To: Design
From: Engineering manager
Subject: Kick-off, shelved roll cage

Hospital laundries, central kitchens and stockrooms are asking for a shelved roll cage that survives daily washing. Their painted and zinc-plated cages rust. One person picks four orders in a round and pushes them to the wards.

**Use**
- Four levels, each at least 0.4 m² with 330 mm clear height.
- 60 kg on each of the upper three levels and 120 kg on the lowest. The upper levels sag 5 mm at most.
- Goods go in and out along one long side, with no door to open. The other three sides hold back packs of 60 × 120 mm and larger, up to 250 mm above the top level.
- The upper levels come out without tools for washing.
- Daily hot wash with alkaline detergent. No trapped water.

**Moving**
- Doors are 800 × 2,050 mm clear and the lift is 1,200 mm deep. It must pass with its castors in any position.
- Empty mass 70 kg at most.
- Full, it needs no more than 150 N to keep rolling on a smooth level floor.
- It turns on the spot, moves sideways into a bay and stays put while being loaded.
- Handle 850 to 1,100 mm high, with 75 mm of room for a gloved hand. It takes a 400 N push against blocked wheels.
- Fully loaded, it survives a lengthwise stop at 0.25 g.
- Customers stock spare castors with four M8 holes at 80 × 60 mm. These must fit.

**Business**
- 600 a year, at a factory cost of €650 or less.
- We are a small metal fabricator with turning, milling, laser cutting, sawing, rolling, folding, tube and wire bending, the usual welding processes, polishing and pickling. Outside firms supply castings, plastic and rubber mouldings, plating, powder coating, fasteners and running gear.

**Design reasoning**

**What the brief comes down to**

The load is 60 kg on each upper level and 120 kg on the lowest, 300 kg in all. With about 60 kg of cage, the gross mass is 360 kg. On an uneven floor two castors at opposite corners may carry nearly all of it, up to 180 kg each.

**1. Stainless steel 304 for all that we make**

Alkaline detergent attacks aluminium. Coated mild steel is cheaper, but removable shelves would rub the coating through where they hang. I use 304, which yields at about 210 MPa, and save money by using few stock sections and no dies.

**2. A plan that passes the doors**

The base is 600 × 900 mm. With the castors swung out, the width is about 705 mm, which leaves nearly 50 mm a side in an 800 mm door. A 650 mm base would seat two 600 × 400 mm boxes crosswise, but leaves only about 23 mm a side. I keep 600 and accept the overhang.

**3. Level spacing set by getting a shelf out**

Each shelf is longer (839 mm) than the gap between the front legs (835 mm), because it hangs on both ends of the cage. One end is raised until the shelf lies at 21°. Over its hooks it then spans 826 mm and passes. The raised end climbs about 330 mm, and the minimum clear height of 330 would leave no room for that. A 395 mm pitch gives 370 clear. Using up the full door height would only lift the load, so I stop at 1,830 mm.

**4. Two hoops in a socketed base**

Four posts with a frame round the top would need more corner joints and a bar across the loading side. Instead, one bent tube makes both legs and the top at each end. The tube is 25 × 2 mm, bent at 65 mm radius.

The legs pass through both walls of the 40 × 30 × 1.5 mm base rails in 26 mm sockets, and are welded above and below. Suppose the two legs at the handle took 400 N alone: 200 N × 759 mm / 770 mm³ = 197 MPa. A 1.5 mm wall would reach about 247 MPa and yield. Three back rails and the back mesh tie the back leg to the other hoop, but the front leg gets little of that help.

Rectangular tube of 15 × 30 × 1.5 mm makes 13 pieces: six shelf bearers, two foot rails, three back rails and two cross members under the deck.

**5. Mesh, because sheet is too heavy**

Three walls of 1.2 mm sheet are about 2.85 m² and 27 kg. Mesh of 4 mm wire is about 9 kg. Sheet would take the cage to about 78 kg, over the limit. The largest opening is 46 × 106 mm. The mesh ends 280 mm above the top shelf.

**6. Thin shelves with a middle rib**

A shelf is 1.2 mm sheet with its edges folded down 25 mm. Under 600 N, sheet spanning the full width would reach 198 MPa. A lengthwise rib halves the span: 0.00134 N/mm² × 266² / 8 / 0.24 = 49 MPa, and the sheet's own sag falls to a sixteenth. Thicker sheet without a rib would add several kilograms of stainless to each cage.

Four folded hooks per shelf lie on the bearers, close to the legs. There are no pins or clips to lose.

The fixed deck is also 1.2 mm sheet. The two cross members divide it into bays of about 265 mm, and it reaches about 97 MPa under 1,200 N.

**7. Four swivel castors, two with brakes**

Two fixed castors would track better on long corridors but cannot go sideways into a bay. Four swivels can. The far pair have brakes on wheel and swivel.

At 3% rolling resistance the push is 360 × 9.81 × 0.03 = 106 N on 125 mm wheels. On 80 mm wheels it would be about 165 N, over the limit. Each castor is rated at 200 kg against the 180 needed. Their plates, forks and pedals are stainless, at a higher price, because zinc-plated ones would rust before the rest. A plated spare fits the same holes but will rust.

The castors bolt to 8 mm pads tapped M8 at 80 × 60 mm. One screw sits under each leg, so the leg's axis falls inside the castor plate.

**8. The handle**

It is the hoop's tube, bent on the same former. Its axis is 952 mm high, with 87 mm between bar and mesh. A central 400 N gives at most 400 × 560 / 4 / 770 = 73 MPa in the bar.

**Making 600 a year**

- *Hoops and handle:* drawn round one former over a mandrel, so one radius serves both. The handle's ends are coped with the sockets' 26 mm cutter.
- *Base rails:* sawn with mitres and drilled underneath. The sockets are cut in a jig.
- *Bearers, foot rails and back rails:* sawn and coped to the legs. Cross members are sawn square.
- *Deck, shelves, ribs, hooks:* laser cut, and all but the deck folded on the brake. Inner radii equal the sheet thickness. Hooks are tumbled to take off sharp edges. The laser also engraves the loading order on both long edges of each shelf, in 12 mm letters.
- *Pads:* laser cut with four drain notches, so that they fit either way round, then drilled and tapped flat before welding.
- *Mesh:* straightened wire cut to length, in two touching layers for resistance welding.
- *Drainage:* every rail, bearer, cross member, shelf rib and the handle has two 6 mm holes underneath. Without them a rib would hold water until its shelf is stood on end. A castor screw fills the hole under each leg, so the leg drains through a 6 mm notch in the pad's edge, which lies 2.5 mm beyond the castor's plate.
- *Bought:* castors, 16 M8 × 16 stainless screws and 16 lock washers.

**Putting it together**

1. Weld the base rails and cross members flat, cut the sockets, and stitch on the deck.
2. Hold the foot rails, bearers and back rails loose in a jig on the base.
3. Slide the bare hoops past them into the sockets. The 0.5 mm of play all round lets the legs be centred and squared before anything is welded to them.
4. Weld the legs from above and below, then the rails. Grind the underside flush and weld on the pads, leaving their notches open.
5. Weld on the three mesh panels and the handle.
6. Weld the shelf corners, ribs and hooks.
7. Dress, passivate, rinse and drain.
8. Screw on the castors with anti-seize paste, then hang the shelves from the front.

**Check against the brief**

- *Levels:* met. Four, of about 0.45 m² each (0.4 asked), with 370 mm clear or more (330 asked).
- *Load:* to be tested. The sums for sheet, ribs and cross members stay below half of yield. The shelf's end folds carry the rib between the hooks: without the sheet's help, 188 N × 487 mm / 4 / 125 mm³ = 183 MPa.
- *Sag:* to be tested; estimated at 2 to 4 mm.
- *Open side, three closed sides:* met in size. Openings are 46 × 106 mm at most, and the mesh reaches 280 mm above the top shelf (250 asked). Its strength up there is open.
- *Shelves out without tools:* met, with about 4 mm a side at the legs. The shelf must be empty.
- *Washing:* missed in places. The 304 frame and shelves and the castors' stainless parts suit it, and the tubes and ribs drain. Hot alkali can break down polyurethane, so the castors' maker must confirm the tyres or offer others. But water creeps into the stitched laps of the deck, ribs, hooks and pads. Welding them all round may warp the 1.2 mm sheet, and the 30 mm between deck and pads leaves little room for a torch. Before release a trial has to settle which laps are closed by weld and which by sealant, and a wash test has to follow. The model doesn't have closed laps yet.
- *Doors and lift:* met, at about 705 wide (of 800), 1,830 high (of 2,050) and 1,050 long (of 1,200) with castors swung out.
- *Mass:* met, about 60 kg of 70: tube 22, sheet 22, wire 9, pads and hooks 2.5, castors 5.
- *Rolling force:* to be tested; about 106 N expected.
- *Turning and moving sideways:* met, by four swivels.
- *Staying put:* to be tested with both brakes on.
- *Handle:* height (952 mm, in 850 to 1,100) and hand room (87 mm of 75) met; strength to be tested. A push nearer the front leg gives it over 200 N, and it could yield. Its share has to be worked out first, and its wall thickened if need be.
- *Stop at 0.25 g:* to be tested. Evenly loaded, the centre of gravity is about 0.85 m up and the wheels stand 352 mm from the middle, so it tips at about 0.4 g. The shelf loads, 150 N each at 447, 842 and 1,237 mm above the base, bend four equally loaded legs to about 123 MPa.
- *Tipping sideways:* not safe yet. With only the top shelf loaded, it tips sideways at about 10° and could fall on someone, so load it from the bottom up and empty it from the top down. That order, with the first ward's goods on top, is engraved on the long edges of every shelf. Full, with the wheels swung in to 212 mm from the middle, it holds to about 14°. Before release it needs a test of whether 10° will do on ramps, over sills and while packs are pulled out. If not, the castors must stand further out.
- *Spare castors:* met, on pads tapped M8 at 80 × 60 mm.
- *Cost:* not costed; material, bought parts and working time have to be added up against €650 before release. Shared tube sections, one bending former, thin ribbed sheet and no dies serve it; the stainless castors work against it.

**Trade-offs I accept**

- The mesh above the top shelf is soft. About 50 N on the middle of the back's top wire may leave a slight set; it is no handhold. Leaning packs must not bend it, though: their push is still to be worked out, and the top wire thickened if it is too much.
- Two 600 × 400 mm boxes set crosswise overhang a shelf by 45 mm. One fits lengthwise.
- Four swivels wander more on long straight runs.

design.py (build123d, millimetres) builds the pieces and their assembly, and ends with product, the parts list, where each made piece names the folder of its shop programs. Its other words: bodies: what moves as one, the first standing still; joins: how the copies of a body hold; joints: a tree, each at 0 in the pose drawn; rolls: how it runs on the floor; order: each copy with the way it comes from, and how far; show: about six seconds of the product at work; along: threaded on before the wire is fixed; carries: the load of its use; yearly: how many are made in a year; spec: the ratings, loads, sizes and flows of such a product.

FILE: design.py
"""Stainless shelf trolley: a welded tube frame with a deck, three hook-on shelves and three mesh sides, on four swivel castors."""
from math import asin, degrees, sqrt

from build123d import *


# Bought swivel castors; the pair at the far end have brakes
WHEEL_D, WHEEL_W, GUARD_D, HUB_L, AXLE_D = 125, 37, 90, 44, 10
CASTOR_H, TRAIL, CASTOR_T = 155, 38, 3
PLATE_W, PLATE_L, RACE_D, RACE_H, KINGPIN_D = 85, 100, 64, 11, 12
BOLT_X, BOLT_Y, BOLT_CLEAR = 60, 80, 9  # standard castor plate, M8 at 80 x 60
CASTOR_TURNS = [0, 15, 0, 112]
PEDAL_BACK, PEDAL_DOWN, PEDAL_L, PEDAL_T, RIVET_D, PEDAL_TRAVEL = 48, 22, 52, 3, 5, 15
SHOE_BACK, SHOE_DOWN, SHOE_R = 24, 3, 7  # from the pedal's rivet
SCREW_D, SCREW_L, SCREW_AF, SCREW_HEAD = 8, 16, 13, 5.3
WASHER_D, WASHER_BORE, WASHER_T = 14.8, 8.1, 2

# Base
BASE_W, BASE_L, RAIL_W, RAIL_H = 600, 900, 40, 30
RAIL_WALL, RAIL_R = 1.5, 2.5
LEG_X, LEG_Y = (BASE_W - RAIL_W) / 2, (BASE_L - RAIL_W) / 2
CROSS_L, CROSS_PITCH = BASE_W - 2 * RAIL_W, 280
CASTOR_X, CASTOR_Y = LEG_X - BOLT_X / 2, LEG_Y - BOLT_Y / 2  # one screw under the leg, one under each rail's middle
PAD_W, PAD_L, PAD_T, PAD_R = BOLT_X + 25, BOLT_Y + 25, SCREW_D, 5  # one diameter of thread
TIP_HOLE_D = 14  # room for a castor screw's tip, with 3 all round for the welded frame's tolerance
DRAIN_D, DRAIN_IN = 6, 25  # two under each hollow, near its ends, to vent, rinse and drain it
BASE_BOTTOM = CASTOR_H + PAD_T
BASE_TOP = BASE_BOTTOM + RAIL_H
SHEET_T = 1.2  # deck, shelves and ribs
DECK_LAP, DECK_NOTCH_R = 10, 18
DECK_W, DECK_L = BASE_W - 2 * (RAIL_W - DECK_LAP), BASE_L - 2 * (RAIL_W - DECK_LAP)

# Hoops, bearers and handle
HEIGHT, TUBE_D, BEND_R = 1830, 25, 65
TUBE_WALL, BEARER_WALL = 2, 1.5
SOCKET_PLAY = 0.5  # all round; the legs pass through both walls of the base and stand on the pads
SOCKET_D = TUBE_D + 2 * SOCKET_PLAY  # the same cutter copes the handle
HOOP_H = HEIGHT - TUBE_D / 2 - BASE_BOTTOM
BEARER_W, BEARER_H, BEARER_R = 15, 30, 2.5  # the same tube makes the foot rails, back rails and cross members
FOOT_RAIL_TOP, FIRST_BEARER_TOP, SHELF_PITCH, SHELVES = 235, 640, 395, 3
BEARER_TOPS = [FIRST_BEARER_TOP + i * SHELF_PITCH for i in range(SHELVES)]
BEARER_EAR = sqrt(TUBE_D**2 - BEARER_W**2) / 2  # the coped ends stop this far short of the legs' axes
HANDLE_Z, HANDLE_REACH, HANDLE_EAR = 952, 115, 7

# Shelves
HOOK_W, HOOK_T, HOOK_GAP, HOOK_LIP = 30, 2, BEARER_W + 2, 11
HOOK_LEG = 25
SHELF_W, SHELF_H, SHELF_DROP = 535, 25, 3  # a shelf's top lies a little below its bearers' tops
SHELF_L = 2 * LEG_Y - HOOK_GAP - 2 * HOOK_T
SHELF_RETURN, SEAM_GAP, RELIEF_R = 12, 0.2, 2.2
SHELF_TILT, SHELF_SHIFT = 21, 31  # with one end raised and then centred, a shelf passes between the front legs
FOLD = 2 * SHEET_T  # outer radius of a fold; the inner one is one thickness
RIB_W, RIB_H = 30, SHELF_H - SHEET_T
RIB_FLANGE, RIB_NOTCH, RIB_PLAY = 12, 4, 0.4
RIB_L = SHELF_L - 2 * (SHEET_T + RIB_PLAY)

# Mesh
WIRE_D, WIRE_CHAMFER, MESH_ACROSS, MESH_UP = 4, 0.5, 50, 100
MESH_FOOT, MESH_TOP = 215, 1705  # every fourth cross wire lies on a bearer's flat, below the hooks' lips
END_WIRES, BACK_WIRES = 10, 17  # uprights on the pitch; each panel has one more at each edge
MESH_OUT = (BEARER_W + WIRE_D) / 2  # from the legs' axes: the inner wires lie against the bearers and back rails
END_MESH_Y, BACK_MESH_X = LEG_Y + MESH_OUT, -LEG_X - MESH_OUT
END_EDGE = LEG_X - 18
BACK_EDGE = LEG_Y - sqrt(((TUBE_D + WIRE_D) / 2) ** 2 - MESH_OUT**2)  # the back's edge wires lie on the legs
LAYER = WIRE_D - 0.04
UPRIGHT_L, BACK_UPRIGHT_L = MESH_TOP - MESH_FOOT + WIRE_D, MESH_TOP + WIRE_D / 2 - BASE_TOP
END_WIRE_L, BACK_WIRE_L = 2 * END_EDGE + WIRE_D, 2 * BACK_EDGE + WIRE_D
TOP_WIRE_L = 2 * (LEG_X - sqrt((TUBE_D / 2) ** 2 - MESH_OUT**2))
TOP_WIRE_MITRE = degrees(asin(2 * MESH_OUT / TUBE_D))  # its ends lie flat on the legs
END_ZS = [*range(MESH_FOOT, MESH_TOP, MESH_UP), MESH_TOP]
BACK_ZS = [*range(MESH_TOP, MESH_FOOT, -MESH_UP), BASE_TOP + WIRE_D / 2]  # the last lies on the base
END_XS = [-END_EDGE, *[(i - (END_WIRES - 1) / 2) * MESH_ACROSS for i in range(END_WIRES)], END_EDGE]
HOOK_X = (END_XS[-2] + END_XS[-1]) / 2  # each hook lies between the two outermost uprights
BACK_YS = [-BACK_EDGE, *[(i - (BACK_WIRES - 1) / 2) * MESH_ACROSS for i in range(BACK_WIRES)], BACK_EDGE]

SIDES = (-1, 1)  # the handle is at -y, the mesh back at -x
# Holes in a tube's underside, as (from its middle, diameter), at both ends alike
SIDE_RAIL_HOLES = [(LEG_Y - BOLT_Y, TIP_HOLE_D), (CASTOR_Y - PAD_L / 2 - DRAIN_IN, DRAIN_D)]
END_RAIL_HOLES = [(LEG_X - BOLT_X, TIP_HOLE_D), (CASTOR_X - PAD_W / 2 - DRAIN_IN, DRAIN_D)]
CROSS_HOLES = [(CROSS_L / 2 - DRAIN_IN, DRAIN_D)]
BEARER_HOLES = [(LEG_X - BEARER_EAR - DRAIN_IN, DRAIN_D)]
BACK_RAIL_HOLES = [(LEG_Y - BEARER_EAR - DRAIN_IN, DRAIN_D)]
ON_PLANE = (Align.CENTER, Align.CENTER, Align.MIN)


def box_tube(length, w, h, wall, r, holes):
    """Rectangular tube along x, about the origin, with pairs of holes in its underside."""
    with BuildPart() as tube:
        with BuildSketch(Plane.YZ):
            RectangleRounded(w, h, r)
            RectangleRounded(w - 2 * wall, h - 2 * wall, r - wall, mode=Mode.SUBTRACT)
        extrude(amount=length / 2, both=True)
        for x, d in holes:
            with Locations((-x, 0, -h / 2), (x, 0, -h / 2)):
                Cylinder(d / 2, h / 2, align=ON_PLANE, mode=Mode.SUBTRACT)
    return tube.part


def mitred_rail(length, holes):
    """Base rail along x, its long side toward +y; each mitre has half of a leg's socket."""
    with BuildPart() as rail:
        add(box_tube(length, RAIL_W, RAIL_H, RAIL_WALL, RAIL_R, holes))
        with BuildSketch():
            Trapezoid(length, RAIL_W, 45, rotation=180)
        extrude(amount=RAIL_H, both=True, mode=Mode.INTERSECT)
        with GridLocations(length - RAIL_W, 0, 2, 1):
            Hole(SOCKET_D / 2)
    return rail.part


def coped_rail(span, holes):
    """Tube along x between two legs that stand span apart."""
    with BuildPart() as rail:
        add(box_tube(span - 2 * BEARER_EAR, BEARER_W, BEARER_H, BEARER_WALL, BEARER_R, holes))
        with GridLocations(span, 0, 2, 1):
            Hole(TUBE_D / 2)
    return rail.part


def u_tube(depth):
    """Round tube bent to a U that spans the legs; its ends are at y = 0 and its bar at y = depth."""
    with BuildPart() as tube:
        with BuildLine() as path:
            FilletPolyline((-LEG_X, 0), (-LEG_X, depth), (LEG_X, depth), (LEG_X, 0), radius=BEND_R)
        with BuildSketch(Plane.XZ), Locations((-LEG_X, 0)):
            Circle(TUBE_D / 2)
            Circle(TUBE_D / 2 - TUBE_WALL, mode=Mode.SUBTRACT)
        sweep(path=path.line)
    return tube.part


def folded(plane, middle, t, length):
    """Sheet folded along a line through the middle of its thickness, with inner radii of one thickness."""
    with BuildPart() as sheet:
        with BuildSketch(plane):
            with BuildLine():
                FilletPolyline(*middle, radius=1.5 * t)
            trace(line_width=t)
        extrude(amount=length / 2, both=True)
    return sheet.part


def make_side_rail():
    return mitred_rail(BASE_L, SIDE_RAIL_HOLES)


def make_end_rail():
    return mitred_rail(BASE_W, END_RAIL_HOLES)


def make_cross_member():
    return box_tube(CROSS_L, BEARER_W, BEARER_H, BEARER_WALL, BEARER_R, CROSS_HOLES)


def make_castor_pad():
    with BuildPart() as pad:
        with BuildSketch():
            RectangleRounded(PAD_W, PAD_L, PAD_R)
            with GridLocations(BOLT_X, PAD_L, 2, 2):  # the notch under the leg drains it, past the castor's plate
                SlotOverall(2 * DRAIN_D, DRAIN_D, rotation=90, mode=Mode.SUBTRACT)
        extrude(amount=PAD_T)
        with GridLocations(BOLT_X, BOLT_Y, 2, 2):
            Hole(SCREW_D / 2)  # tapped M8
    return pad.part


def make_deck():
    with BuildPart() as deck:
        with BuildSketch():
            Rectangle(DECK_W, DECK_L)
            with GridLocations(2 * LEG_X, 2 * LEG_Y, 2, 2):
                Circle(DECK_NOTCH_R, mode=Mode.SUBTRACT)  # room for the weld round each foot
        extrude(amount=SHEET_T)
    return deck.part


def make_hoop():
    return u_tube(HOOP_H)


def make_handle():
    with BuildPart() as handle:
        add(u_tube(HANDLE_REACH - HANDLE_EAR))
        with Locations(*[(s * LEG_X, -HANDLE_EAR - SOCKET_PLAY) for s in SIDES]):
            Hole(SOCKET_D / 2)  # coped to the legs
        with Locations(*[(s * LEG_X, DRAIN_IN - HANDLE_EAR, -TUBE_D / 2) for s in SIDES]):
            Cylinder(DRAIN_D / 2, TUBE_D / 2, align=ON_PLANE, mode=Mode.SUBTRACT)
    return handle.part


def make_bearer():
    return coped_rail(2 * LEG_X, BEARER_HOLES)


def make_back_rail():  # behind each shelf: ties the hoops together and carries the back mesh
    return coped_rail(2 * LEG_Y, BACK_RAIL_HOLES)


def make_shelf():
    """A tray with its top at z = 0: all edges folded down, the long ones returned. The folds meet in welded corner seams."""
    x, y, top = (SHELF_W - SHEET_T) / 2, (SHELF_L - SHEET_T) / 2, -SHEET_T / 2
    tip, low = SHELF_W / 2 - SHELF_RETURN, SHEET_T / 2 - SHELF_H
    inner_w, inner_l = SHELF_W - 2 * SHEET_T, SHELF_L - 2 * SHEET_T
    sides = Plane.XZ, [(-tip, low), (-x, low), (-x, top), (x, top), (x, low), (tip, low)], inner_l
    ends = Plane.YZ, [(-y, -SHELF_H), (-y, top), (y, top), (y, -SHELF_H)], inner_w
    with BuildPart() as shelf:
        for plane, middle, inner in (sides, ends):
            add(folded(plane, middle, SHEET_T, inner - 2 * SEAM_GAP))
            with Locations((0, 0, -FOLD)):  # only the folds reach on to the seams
                Box(SHELF_W, SHELF_L, FOLD, align=ON_PLANE, mode=Mode.SUBTRACT)
        for plane, middle, inner in (sides, ends):
            add(folded(plane, middle, SHEET_T, inner - 2 * SHEET_T))
        with Locations((0, 0, -SHEET_T)), GridLocations(inner_w, inner_l, 2, 2):
            Sphere(RELIEF_R, mode=Mode.SUBTRACT)  # round relief where two bends meet; the weld fills it
    return shelf.part


def make_shelf_rib():
    """A hat section with its flanges under z = 0, welded to the shelf's underside and to its end folds."""
    tip, x, top, low = RIB_W / 2 + RIB_FLANGE, (RIB_W - SHEET_T) / 2, -SHEET_T / 2, SHEET_T / 2 - RIB_H
    with BuildPart() as rib:
        add(folded(Plane.XZ, [(-tip, top), (-x, top), (-x, low), (x, low), (x, top), (tip, top)], SHEET_T, RIB_L))
        with GridLocations(0, RIB_L, 1, 2):  # the flanges stop short of the shelf's bends
            Box(2 * tip, 2 * RIB_NOTCH, 2 * RIB_NOTCH, mode=Mode.SUBTRACT)
        with GridLocations(0, RIB_L - 2 * DRAIN_IN, 1, 2):
            Hole(DRAIN_D / 2)  # drains
    return rib.part


def make_shelf_hook():
    """Lies loose on a bearer's top at z = 0; the long leg is welded to the shelf."""
    y, top = (HOOK_GAP + HOOK_T) / 2, HOOK_T / 2
    return folded(Plane.YZ, [(-y, -HOOK_LEG), (-y, top), (y, top), (y, -HOOK_LIP)], HOOK_T, HOOK_W)


def wire(length):
    """Along z; it ends flush with the outermost wires that it crosses."""
    with BuildPart() as rod:
        Cylinder(WIRE_D / 2, length)
        chamfer(rod.edges().filter_by(GeomType.CIRCLE), WIRE_CHAMFER)
    return rod.part


def make_upright_wire():
    return wire(UPRIGHT_L)


def make_back_upright():
    return wire(BACK_UPRIGHT_L)


def make_end_wire():
    return wire(END_WIRE_L)


def make_top_wire():
    """Along x; the top cross wire of an end reaches on to the legs."""
    with BuildPart() as rod:
        Cylinder(WIRE_D / 2, 2 * LEG_X, rotation=(-135, 90, 0))
        for s in SIDES:
            split(bisect_by=Plane(Pos(s * TOP_WIRE_L / 2) * Rot(Z=-s * TOP_WIRE_MITRE) * Rot(Y=-s * 90)))
    return rod.part


def make_back_wire():
    return wire(BACK_WIRE_L)


# The castor's origin is on its swivel axis at the top of its plate; the wheel trails toward -x.
CROWN_Z, AXLE_Z = -CASTOR_T - RACE_H, WHEEL_D / 2 - CASTOR_H
AXLE = Plane((-TRAIL, 0, AXLE_Z), x_dir=(1, 0, 0), z_dir=(0, 1, 0))
RIVET = Plane((-PEDAL_BACK, 0, -PEDAL_DOWN), x_dir=(1, 0, 0), z_dir=(0, -1, 0))


def make_castor_plate():
    with BuildPart() as plate:
        with BuildSketch():
            RectangleRounded(PLATE_W, PLATE_L, 7.5)
            with GridLocations(BOLT_X, BOLT_Y, 2, 2):
                Circle(BOLT_CLEAR / 2, mode=Mode.SUBTRACT)
        extrude(amount=-CASTOR_T)
        with Locations((0, 0, -CASTOR_T - RACE_H / 2)):
            Cone(RACE_D / 2 - 3, RACE_D / 2 - 6, RACE_H / 2, align=ON_PLANE)  # upper ball race
        with Locations((0, 0, CROWN_Z - 2 * CASTOR_T - 0.2)):  # kingpin, riveted under the fork
            Cylinder(KINGPIN_D / 2, RACE_H + 2 * CASTOR_T, align=ON_PLANE)
            Cone(KINGPIN_D / 2, KINGPIN_D / 2 + 3, CASTOR_T, align=ON_PLANE)
    return plate.part


def make_castor_fork():
    with BuildPart() as fork:
        y, top = (HUB_L + CASTOR_T) / 2, CROWN_Z - CASTOR_T / 2
        add(folded(Plane.YZ, [(-y, -CASTOR_H), (-y, top), (y, top), (y, -CASTOR_H)], CASTOR_T, WHEEL_D))
        with BuildSketch(Plane.XZ):  # the legs taper to the axle
            with Locations((-TRAIL, AXLE_Z)):
                Circle(13)
            with Locations((0, CROWN_Z - RACE_H)):
                Rectangle(RACE_D, 2 * RACE_H)
            make_hull()
        extrude(amount=HUB_L, both=True, mode=Mode.INTERSECT)
        with Locations((0, 0, CROWN_Z)):
            Cone(RACE_D / 2, RACE_D / 2 - 3, RACE_H / 2 - 0.1, align=ON_PLANE)  # lower ball race
            Hole(KINGPIN_D / 2 + 0.1)
        with Locations(AXLE):
            Cylinder(AXLE_D / 2, HUB_L + 2 * CASTOR_T + 16)
        for side in (-1, 1):  # bolt head and nut
            with BuildSketch(AXLE.offset(side * (HUB_L / 2 + CASTOR_T))):
                RegularPolygon(8, 6, major_radius=False)
            extrude(amount=side * 6.5)
    return fork.part


def make_braked_castor_fork():
    with BuildPart() as fork:
        add(make_castor_fork())
        for side in SIDES:  # the legs reach back to the pedal's rivet
            with BuildSketch(Plane.XZ.offset(side * HUB_L / 2)):
                with Locations((-PEDAL_BACK, -PEDAL_DOWN), (-TRAIL, AXLE_Z / 2), (-TRAIL / 2, -PEDAL_DOWN - RIVET_D)):
                    Circle(RIVET_D + 1)
                make_hull()
            extrude(amount=side * CASTOR_T)
        with Locations(RIVET):
            Cylinder(RIVET_D / 2, HUB_L + 2 * CASTOR_T + 3)
    return fork.part


def make_braked_castor_pedal():
    """Trodden down, it presses its shoe on the tread."""
    with BuildPart() as pedal:
        with BuildSketch(RIVET):
            Circle(RIVET_D)
            with Locations((-PEDAL_L / 2, RIVET_D - PEDAL_T / 2)):
                Rectangle(PEDAL_L, PEDAL_T)
            with Locations(*[(PEDAL_T * (1 + 3 * i) - PEDAL_L, RIVET_D) for i in range(3)]):
                Circle(PEDAL_T / 2)  # ribs for the foot
            with Locations((-SHOE_BACK, -SHOE_DOWN)):
                Circle(SHOE_R)
            Circle(RIVET_D / 2 + 0.1, mode=Mode.SUBTRACT)
        extrude(amount=HUB_L / 2 - 0.4, both=True)
    return pedal.part


def make_castor_wheel():
    with BuildPart() as wheel:
        with Locations(AXLE):
            Cylinder(WHEEL_D / 2, WHEEL_W)
        fillet(wheel.edges().filter_by(GeomType.CIRCLE), 10)
        with Locations(AXLE.offset(-WHEEL_W / 2), AXLE.offset(WHEEL_W / 2)):
            Cylinder(GUARD_D / 2 + 2, 6, mode=Mode.SUBTRACT)  # the rim lies in from the tyre
        with Locations(AXLE):
            Cylinder(GUARD_D / 2, WHEEL_W)  # thread guards
            Cylinder(11, HUB_L - 0.4)
            Hole(AXLE_D / 2 + 0.1)
    return wheel.part


def make_castor_screw():
    with BuildPart() as screw:
        with BuildSketch():
            RegularPolygon(SCREW_AF / 2, 6, major_radius=False)
        extrude(amount=SCREW_HEAD)
        with Locations((0, 0, -SCREW_L)):
            Cylinder(SCREW_D / 2, SCREW_L, align=ON_PLANE)
    return screw.part


def make_lock_washer():
    with BuildPart() as washer:
        Cylinder(WASHER_D / 2, WASHER_T, align=ON_PLANE)
        Hole(WASHER_BORE / 2)
        with Locations(Location((WASHER_D / 2, 0, WASHER_T / 2), (30, 0, 0))):
            Box(WASHER_D / 2, 0.5, 4 * WASHER_T, mode=Mode.SUBTRACT)  # the slanting split
    return washer.part


ENDS = [Rot(Z=180), Rot(Z=0)]
CASTORS = [Pos(sx * CASTOR_X, sy * CASTOR_Y, CASTOR_H) for sy in SIDES for sx in SIDES]
FORKS = [place * Rot(Z=turn) for place, turn in zip(CASTORS, CASTOR_TURNS)]
SCREWS = [place * Pos(sx * BOLT_X / 2, sy * BOLT_Y / 2, -CASTOR_T) * Rot(X=180) for place in CASTORS for sy in SIDES for sx in SIDES]

if __name__ == "__main__":
    side_rail, end_rail, cross_member, pad = make_side_rail(), make_end_rail(), make_cross_member(), make_castor_pad()
    hoop, bearer, back_rail = make_hoop(), make_bearer(), make_back_rail()
    shelf, rib, hook = make_shelf(), make_shelf_rib(), make_shelf_hook()
    upright, end_wire, top_wire = make_upright_wire(), make_end_wire(), make_top_wire()
    back_upright, back_wire = make_back_upright(), make_back_wire()
    plate, fork, wheel, screw, washer = make_castor_plate(), make_castor_fork(), make_castor_wheel(), make_castor_screw(), make_lock_washer()
    brake_fork, pedal = make_braked_castor_fork(), make_braked_castor_pedal()
    rail_z = BASE_TOP - RAIL_H / 2
    assembly = Compound(children=[
        *[Rot(Z=a) * Pos(0, LEG_X, rail_z) * side_rail for a in (90, -90)],  # Side rail
        *[end * Pos(0, LEG_Y, rail_z) * end_rail for end in ENDS],  # End rail
        *[Pos(0, s * CROSS_PITCH / 2, rail_z) * cross_member for s in SIDES],  # Cross member
        *[place * pad for place in CASTORS],  # Castor pad
        Pos(Z=BASE_TOP) * make_deck(),  # Deck-1
        *[end * Pos(0, LEG_Y, BASE_BOTTOM) * Rot(X=90) * hoop for end in ENDS],  # Hoop
        *[Pos(0, s * LEG_Y, z - BEARER_H / 2) * bearer for s in SIDES for z in (FOOT_RAIL_TOP, *BEARER_TOPS)],  # Bearer
        *[Pos(-LEG_X, 0, z - SHELF_DROP - BEARER_H / 2) * Rot(Z=90) * back_rail for z in BEARER_TOPS],  # Back rail
        Pos(0, -LEG_Y - HANDLE_EAR, HANDLE_Z) * Rot(Z=180) * make_handle(),  # Handle-1
        *[Pos(Z=z - SHELF_DROP) * shelf for z in BEARER_TOPS],  # Shelf
        *[Pos(Z=z - SHELF_DROP - SHEET_T) * rib for z in BEARER_TOPS],  # Shelf rib
        *[end * Pos(s * HOOK_X, LEG_Y, z) * hook for z in BEARER_TOPS for end in ENDS for s in SIDES],  # Shelf hook
        *[end * Pos(0, END_MESH_Y, z) * Rot(Y=90) * end_wire for end in ENDS for z in END_ZS[:-1]],  # End wire
        *[end * Pos(0, END_MESH_Y, MESH_TOP) * top_wire for end in ENDS],  # Top wire
        *[end * Pos(x, END_MESH_Y + LAYER, (MESH_FOOT + MESH_TOP) / 2) * Rot(Z=-90) * upright for end in ENDS for x in END_XS],  # Upright wire
        *[Pos(BACK_MESH_X - LAYER, 0, z) * Rot(90, 0, 90) * back_wire for z in BACK_ZS],  # Back wire
        *[Pos(BACK_MESH_X, y, BASE_TOP + BACK_UPRIGHT_L / 2) * Rot(180, 0, 90) * back_upright for y in BACK_YS],  # Back upright
        *[place * plate for place in CASTORS[:2]],  # Castor plate
        *[place * fork for place in FORKS[:2]],  # Castor fork
        *[place * wheel for place in FORKS[:2]],  # Castor wheel
        *[place * plate for place in CASTORS[2:]],  # Braked castor plate
        *[place * brake_fork for place in FORKS[2:]],  # Braked castor fork
        *[place * wheel for place in FORKS[2:]],  # Braked castor wheel
        *[place * pedal for place in FORKS[2:]],  # Braked castor pedal
        *[place * washer for place in SCREWS],  # Lock washer
        *[place * Pos(Z=WASHER_T) * screw for place in SCREWS],  # Castor screw
    ])


def copies(piece, count, lot=0):
    """The names of one lot of so many copies of a piece."""
    return [f"{piece}-{lot * count + i + 1}" for i in range(count)]


def welds(these, those):
    return [[a, b, "weld"] for a in these for b in those]


def put(names, way, travel):
    return {"put": names, "from": way, "travel": travel}


def panel(name, cross_wires, uprights, out):
    return {"group": name, "steps": [{"put": cross_wires}, put(uprights, out, 20)]}

UP, DOWN, FRONT, BACK, NEAR, FAR = [0, 0, 1], [0, 0, -1], [1, 0, 0], [-1, 0, 0], [0, -1, 0], [0, 1, 0]
side_rails, end_rails, cross_members, hoops = (copies(piece, 2) for piece in ("Side rail", "End rail", "Cross member", "Hoop"))
pads, back_rails = copies("Castor pad", 4), copies("Back rail", SHELVES)
back_wires, back_uprights = copies("Back wire", len(BACK_ZS)), copies("Back upright", len(BACK_YS))
bearers = [copies("Bearer", SHELVES + 1, end) for end in range(2)]  # the first at each end is its foot rail

# Tubes are TIG welded all round; sheet, pads and the mesh's edges in stitches. Wires are resistance welded where they cross.
# Each leg is welded into the base from above and, all round, from below, where it is ground flush for the pad.
# The back's edge wires are welded to the legs at their tops only, so that sway does not work their cross welds.
joins = welds(side_rails, end_rails + cross_members) + welds(["Deck-1"], side_rails + end_rails + cross_members)
joins += [[pad, rail, "weld"] for i, pad in enumerate(pads) for rail in (side_rails[i % 2], end_rails[i // 2])]
order = [{"group": "base", "steps": [{"put": cross_members}, put(side_rails[:1], BACK, 50), put(side_rails[1:], FRONT, 50),
                                     put(end_rails[:1], NEAR, 50), put(end_rails[1:], FAR, 50), put(["Deck-1"], UP, 20)]},
         {"put": ["@base"]}]
for end in range(2):
    joins += welds([hoops[end]], bearers[end] + back_rails + side_rails + [end_rails[end]])
# A jig on the base holds the foot rails, bearers and back rails. The bare hoops spring into line and slide past their copes
# into the sockets; nothing is welded to a leg until all four stand in the base.
order += [put(bearers[0], NEAR, 50), put(bearers[1], FAR, 50), put(back_rails, BACK, 50), put(hoops, UP, HOOP_H), put(pads, DOWN, 20)]
for end, out in enumerate((NEAR, FAR)):
    cross_wires = copies("End wire", len(END_ZS) - 1, end) + copies("Top wire", 1, end)
    uprights = copies("Upright wire", len(END_XS), end)
    joins += welds(cross_wires, uprights) + welds(cross_wires[-1:], [hoops[end]])
    joins += [[name, bearer, "weld"] for name, bearer in zip(cross_wires[::4], bearers[end], strict=True)]
    order += [panel(f"end mesh {end + 1}", cross_wires, uprights, out), put([f"@end mesh {end + 1}"], out, 50)]
joins += welds(back_uprights, back_wires + back_rails) + welds(back_wires[-1:], side_rails[:1])
joins += welds(back_uprights[:1] + ["Handle-1"], hoops[:1]) + welds(back_uprights[-1:], hoops[1:])
order += [panel("back mesh", back_wires, back_uprights, FRONT), put(["@back mesh"], BACK, 50), put(["Handle-1"], NEAR, 50)]

bodies, joints, wheels = {"frame": side_rails}, [], []
for n, place in enumerate(FORKS, 1):
    unit = [f"Castor {part}-{n}" if n < 3 else f"Braked castor {part}-{n - 2}" for part in ("plate", "fork", "wheel")]
    axle, rivet = (place * AXLE.location).z_axis, (place * RIVET.location).z_axis
    bodies |= {f"fork {n}": [unit[1]], f"wheel {n}": [unit[2]]}
    joints += [{"name": f"swivel {n}", "type": "hinge", "on": "frame", "moves": f"fork {n}", "at": place.position, "axis": UP},
               {"name": f"wheel {n}", "type": "hinge", "on": f"fork {n}", "moves": f"wheel {n}", "at": axle.position, "axis": axle.direction}]
    wheels += [[f"wheel {n}", unit[2]]]
    if n > 2:
        unit += [f"Braked castor pedal-{n - 2}"]
        bodies |= {f"pedal {n}": [unit[3]]}
        joints += [{"name": f"brake {n}", "type": "hinge", "on": f"fork {n}", "moves": f"pedal {n}", "at": rivet.position,
                    "axis": rivet.direction, "range": [0, PEDAL_TRAVEL], "holds_by": [unit[3], unit[1]]}]
    order += [put(unit, DOWN, 30)]
for k, (sx, sy) in enumerate((sx, sy) for sy in SIDES for sx in SIDES):  # each comes in over the fork, then straight up
    order += [{"put": copies(piece, len(SCREWS))[k::4], "path": [[0, 0, -SCREW_L - 1], [2 * sx * BOLT_X, 2 * sy * BOLT_Y, 0]]}
              for piece in ("Lock washer", "Castor screw")]

for i, z in enumerate(BEARER_TOPS):  # a shelf goes in from the front with one end raised, and hangs on its bearers by its weight
    tray, hooks = f"Shelf-{i + 1}", copies("Shelf hook", 4, i)
    joins += welds([tray], [f"Shelf rib-{i + 1}", *hooks])
    joins += [[name, bearers[k // 2][i + 1], "rests"] for k, name in enumerate(hooks)]
    order += [{"group": f"shelf {i + 1}", "steps": [{"put": [tray]}, put([f"Shelf rib-{i + 1}"], DOWN, 40), put(hooks, UP, 40)]},
              {"put": [f"@shelf {i + 1}"], "turn": {"at": [0, -LEG_Y - TUBE_D, z - HOOK_LIP + 2 * HOOK_T], "axis": FRONT, "angle": SHELF_TILT},
               "path": [[0, 0, HOOK_LIP], [0, SHELF_SHIFT, 0], [BASE_W, 0, 0]]}]

MATERIAL = "stainless steel 304"
CASTOR = "stainless swivel castor with thread guards, grey polyurethane wheel 125 x 37, plate 100 x 85, 200 kg"
BRAKED = "stainless swivel castor with brake on wheel and swivel, thread guards, grey polyurethane wheel 125 x 37, plate 100 x 85, 200 kg"
MADE = ["Side rail", "End rail", "Cross member", "Castor pad", "Deck", "Hoop", "Bearer", "Back rail", "Handle",
        "Shelf", "Shelf rib", "Shelf hook", "End wire", "Top wire", "Upright wire", "Back wire", "Back upright"]
STAINLESS = {"material": MATERIAL, "finish": "stainless steel"}
TYRE = {"material": "rubber", "finish": "#62676b plastic"}

product = {
    "name": "Stainless shelf trolley with three mesh sides",
    "yearly": 600,
    "pieces": {
        **{name: {"folder": name.lower().replace(" ", "_"), "material": MATERIAL, "finish": "stainless steel"} for name in MADE},
        "Castor plate": {"bought": CASTOR, **STAINLESS, "grams": 304},
        "Castor fork": {"bought": CASTOR, **STAINLESS, "grams": 430},
        "Castor wheel": {"bought": CASTOR, **TYRE, "grams": 358},
        "Braked castor plate": {"bought": BRAKED, **STAINLESS, "grams": 304},
        "Braked castor fork": {"bought": BRAKED, **STAINLESS, "grams": 513},
        "Braked castor wheel": {"bought": BRAKED, **TYRE, "grams": 358},
        "Braked castor pedal": {"bought": BRAKED, **STAINLESS, "grams": 70},
        # Washers and screws are A2 stainless and go in with anti-seize paste
        "Lock washer": {"bought": "spring lock washer M8, DIN 127 B, 8.1 x 14.8 x 2", "material": MATERIAL, "finish": "stainless steel", "grams": 1.6},
        "Castor screw": {"bought": f"ISO4017 M{SCREW_D}x{SCREW_L}", "material": MATERIAL, "finish": "stainless steel"},
    },
    "bodies": bodies,
    "joins": joins,
    "joints": joints,
    "rolls": {"along": FAR, "wheels": wheels},
    "order": order,
    "show": [{"move": {f"swivel {n}": 90 - turn for n, turn in enumerate(CASTOR_TURNS, 1)}, "seconds": 1},
             {"move": {"roll": 600}, "seconds": 1.5},
             {"move": {f"swivel {n}": 270 - turn for n, turn in enumerate(CASTOR_TURNS, 1)}, "seconds": 1},
             {"move": {"roll": 0}, "seconds": 1.5},
             {"move": {"brake 3": PEDAL_TRAVEL, "brake 4": PEDAL_TRAVEL}, "seconds": 1}],
    # 60 kg spread over each shelf and 120 kg over the deck, loaded from the bottom up, as engraved on the shelves' long edges
    "carries": [*[{"on": [name], "newtons": 600} for name in copies("Shelf", SHELVES)], {"on": ["Deck-1"], "newtons": 1200}],
    "spec": {"size": [BASE_L / 2 + LEG_Y + HANDLE_REACH + TUBE_D / 2, None, HEIGHT],  # the width changes as the castors swing
             "loads": [{"on": "Handle-1", "newtons": 400, "way": FAR}]},
}
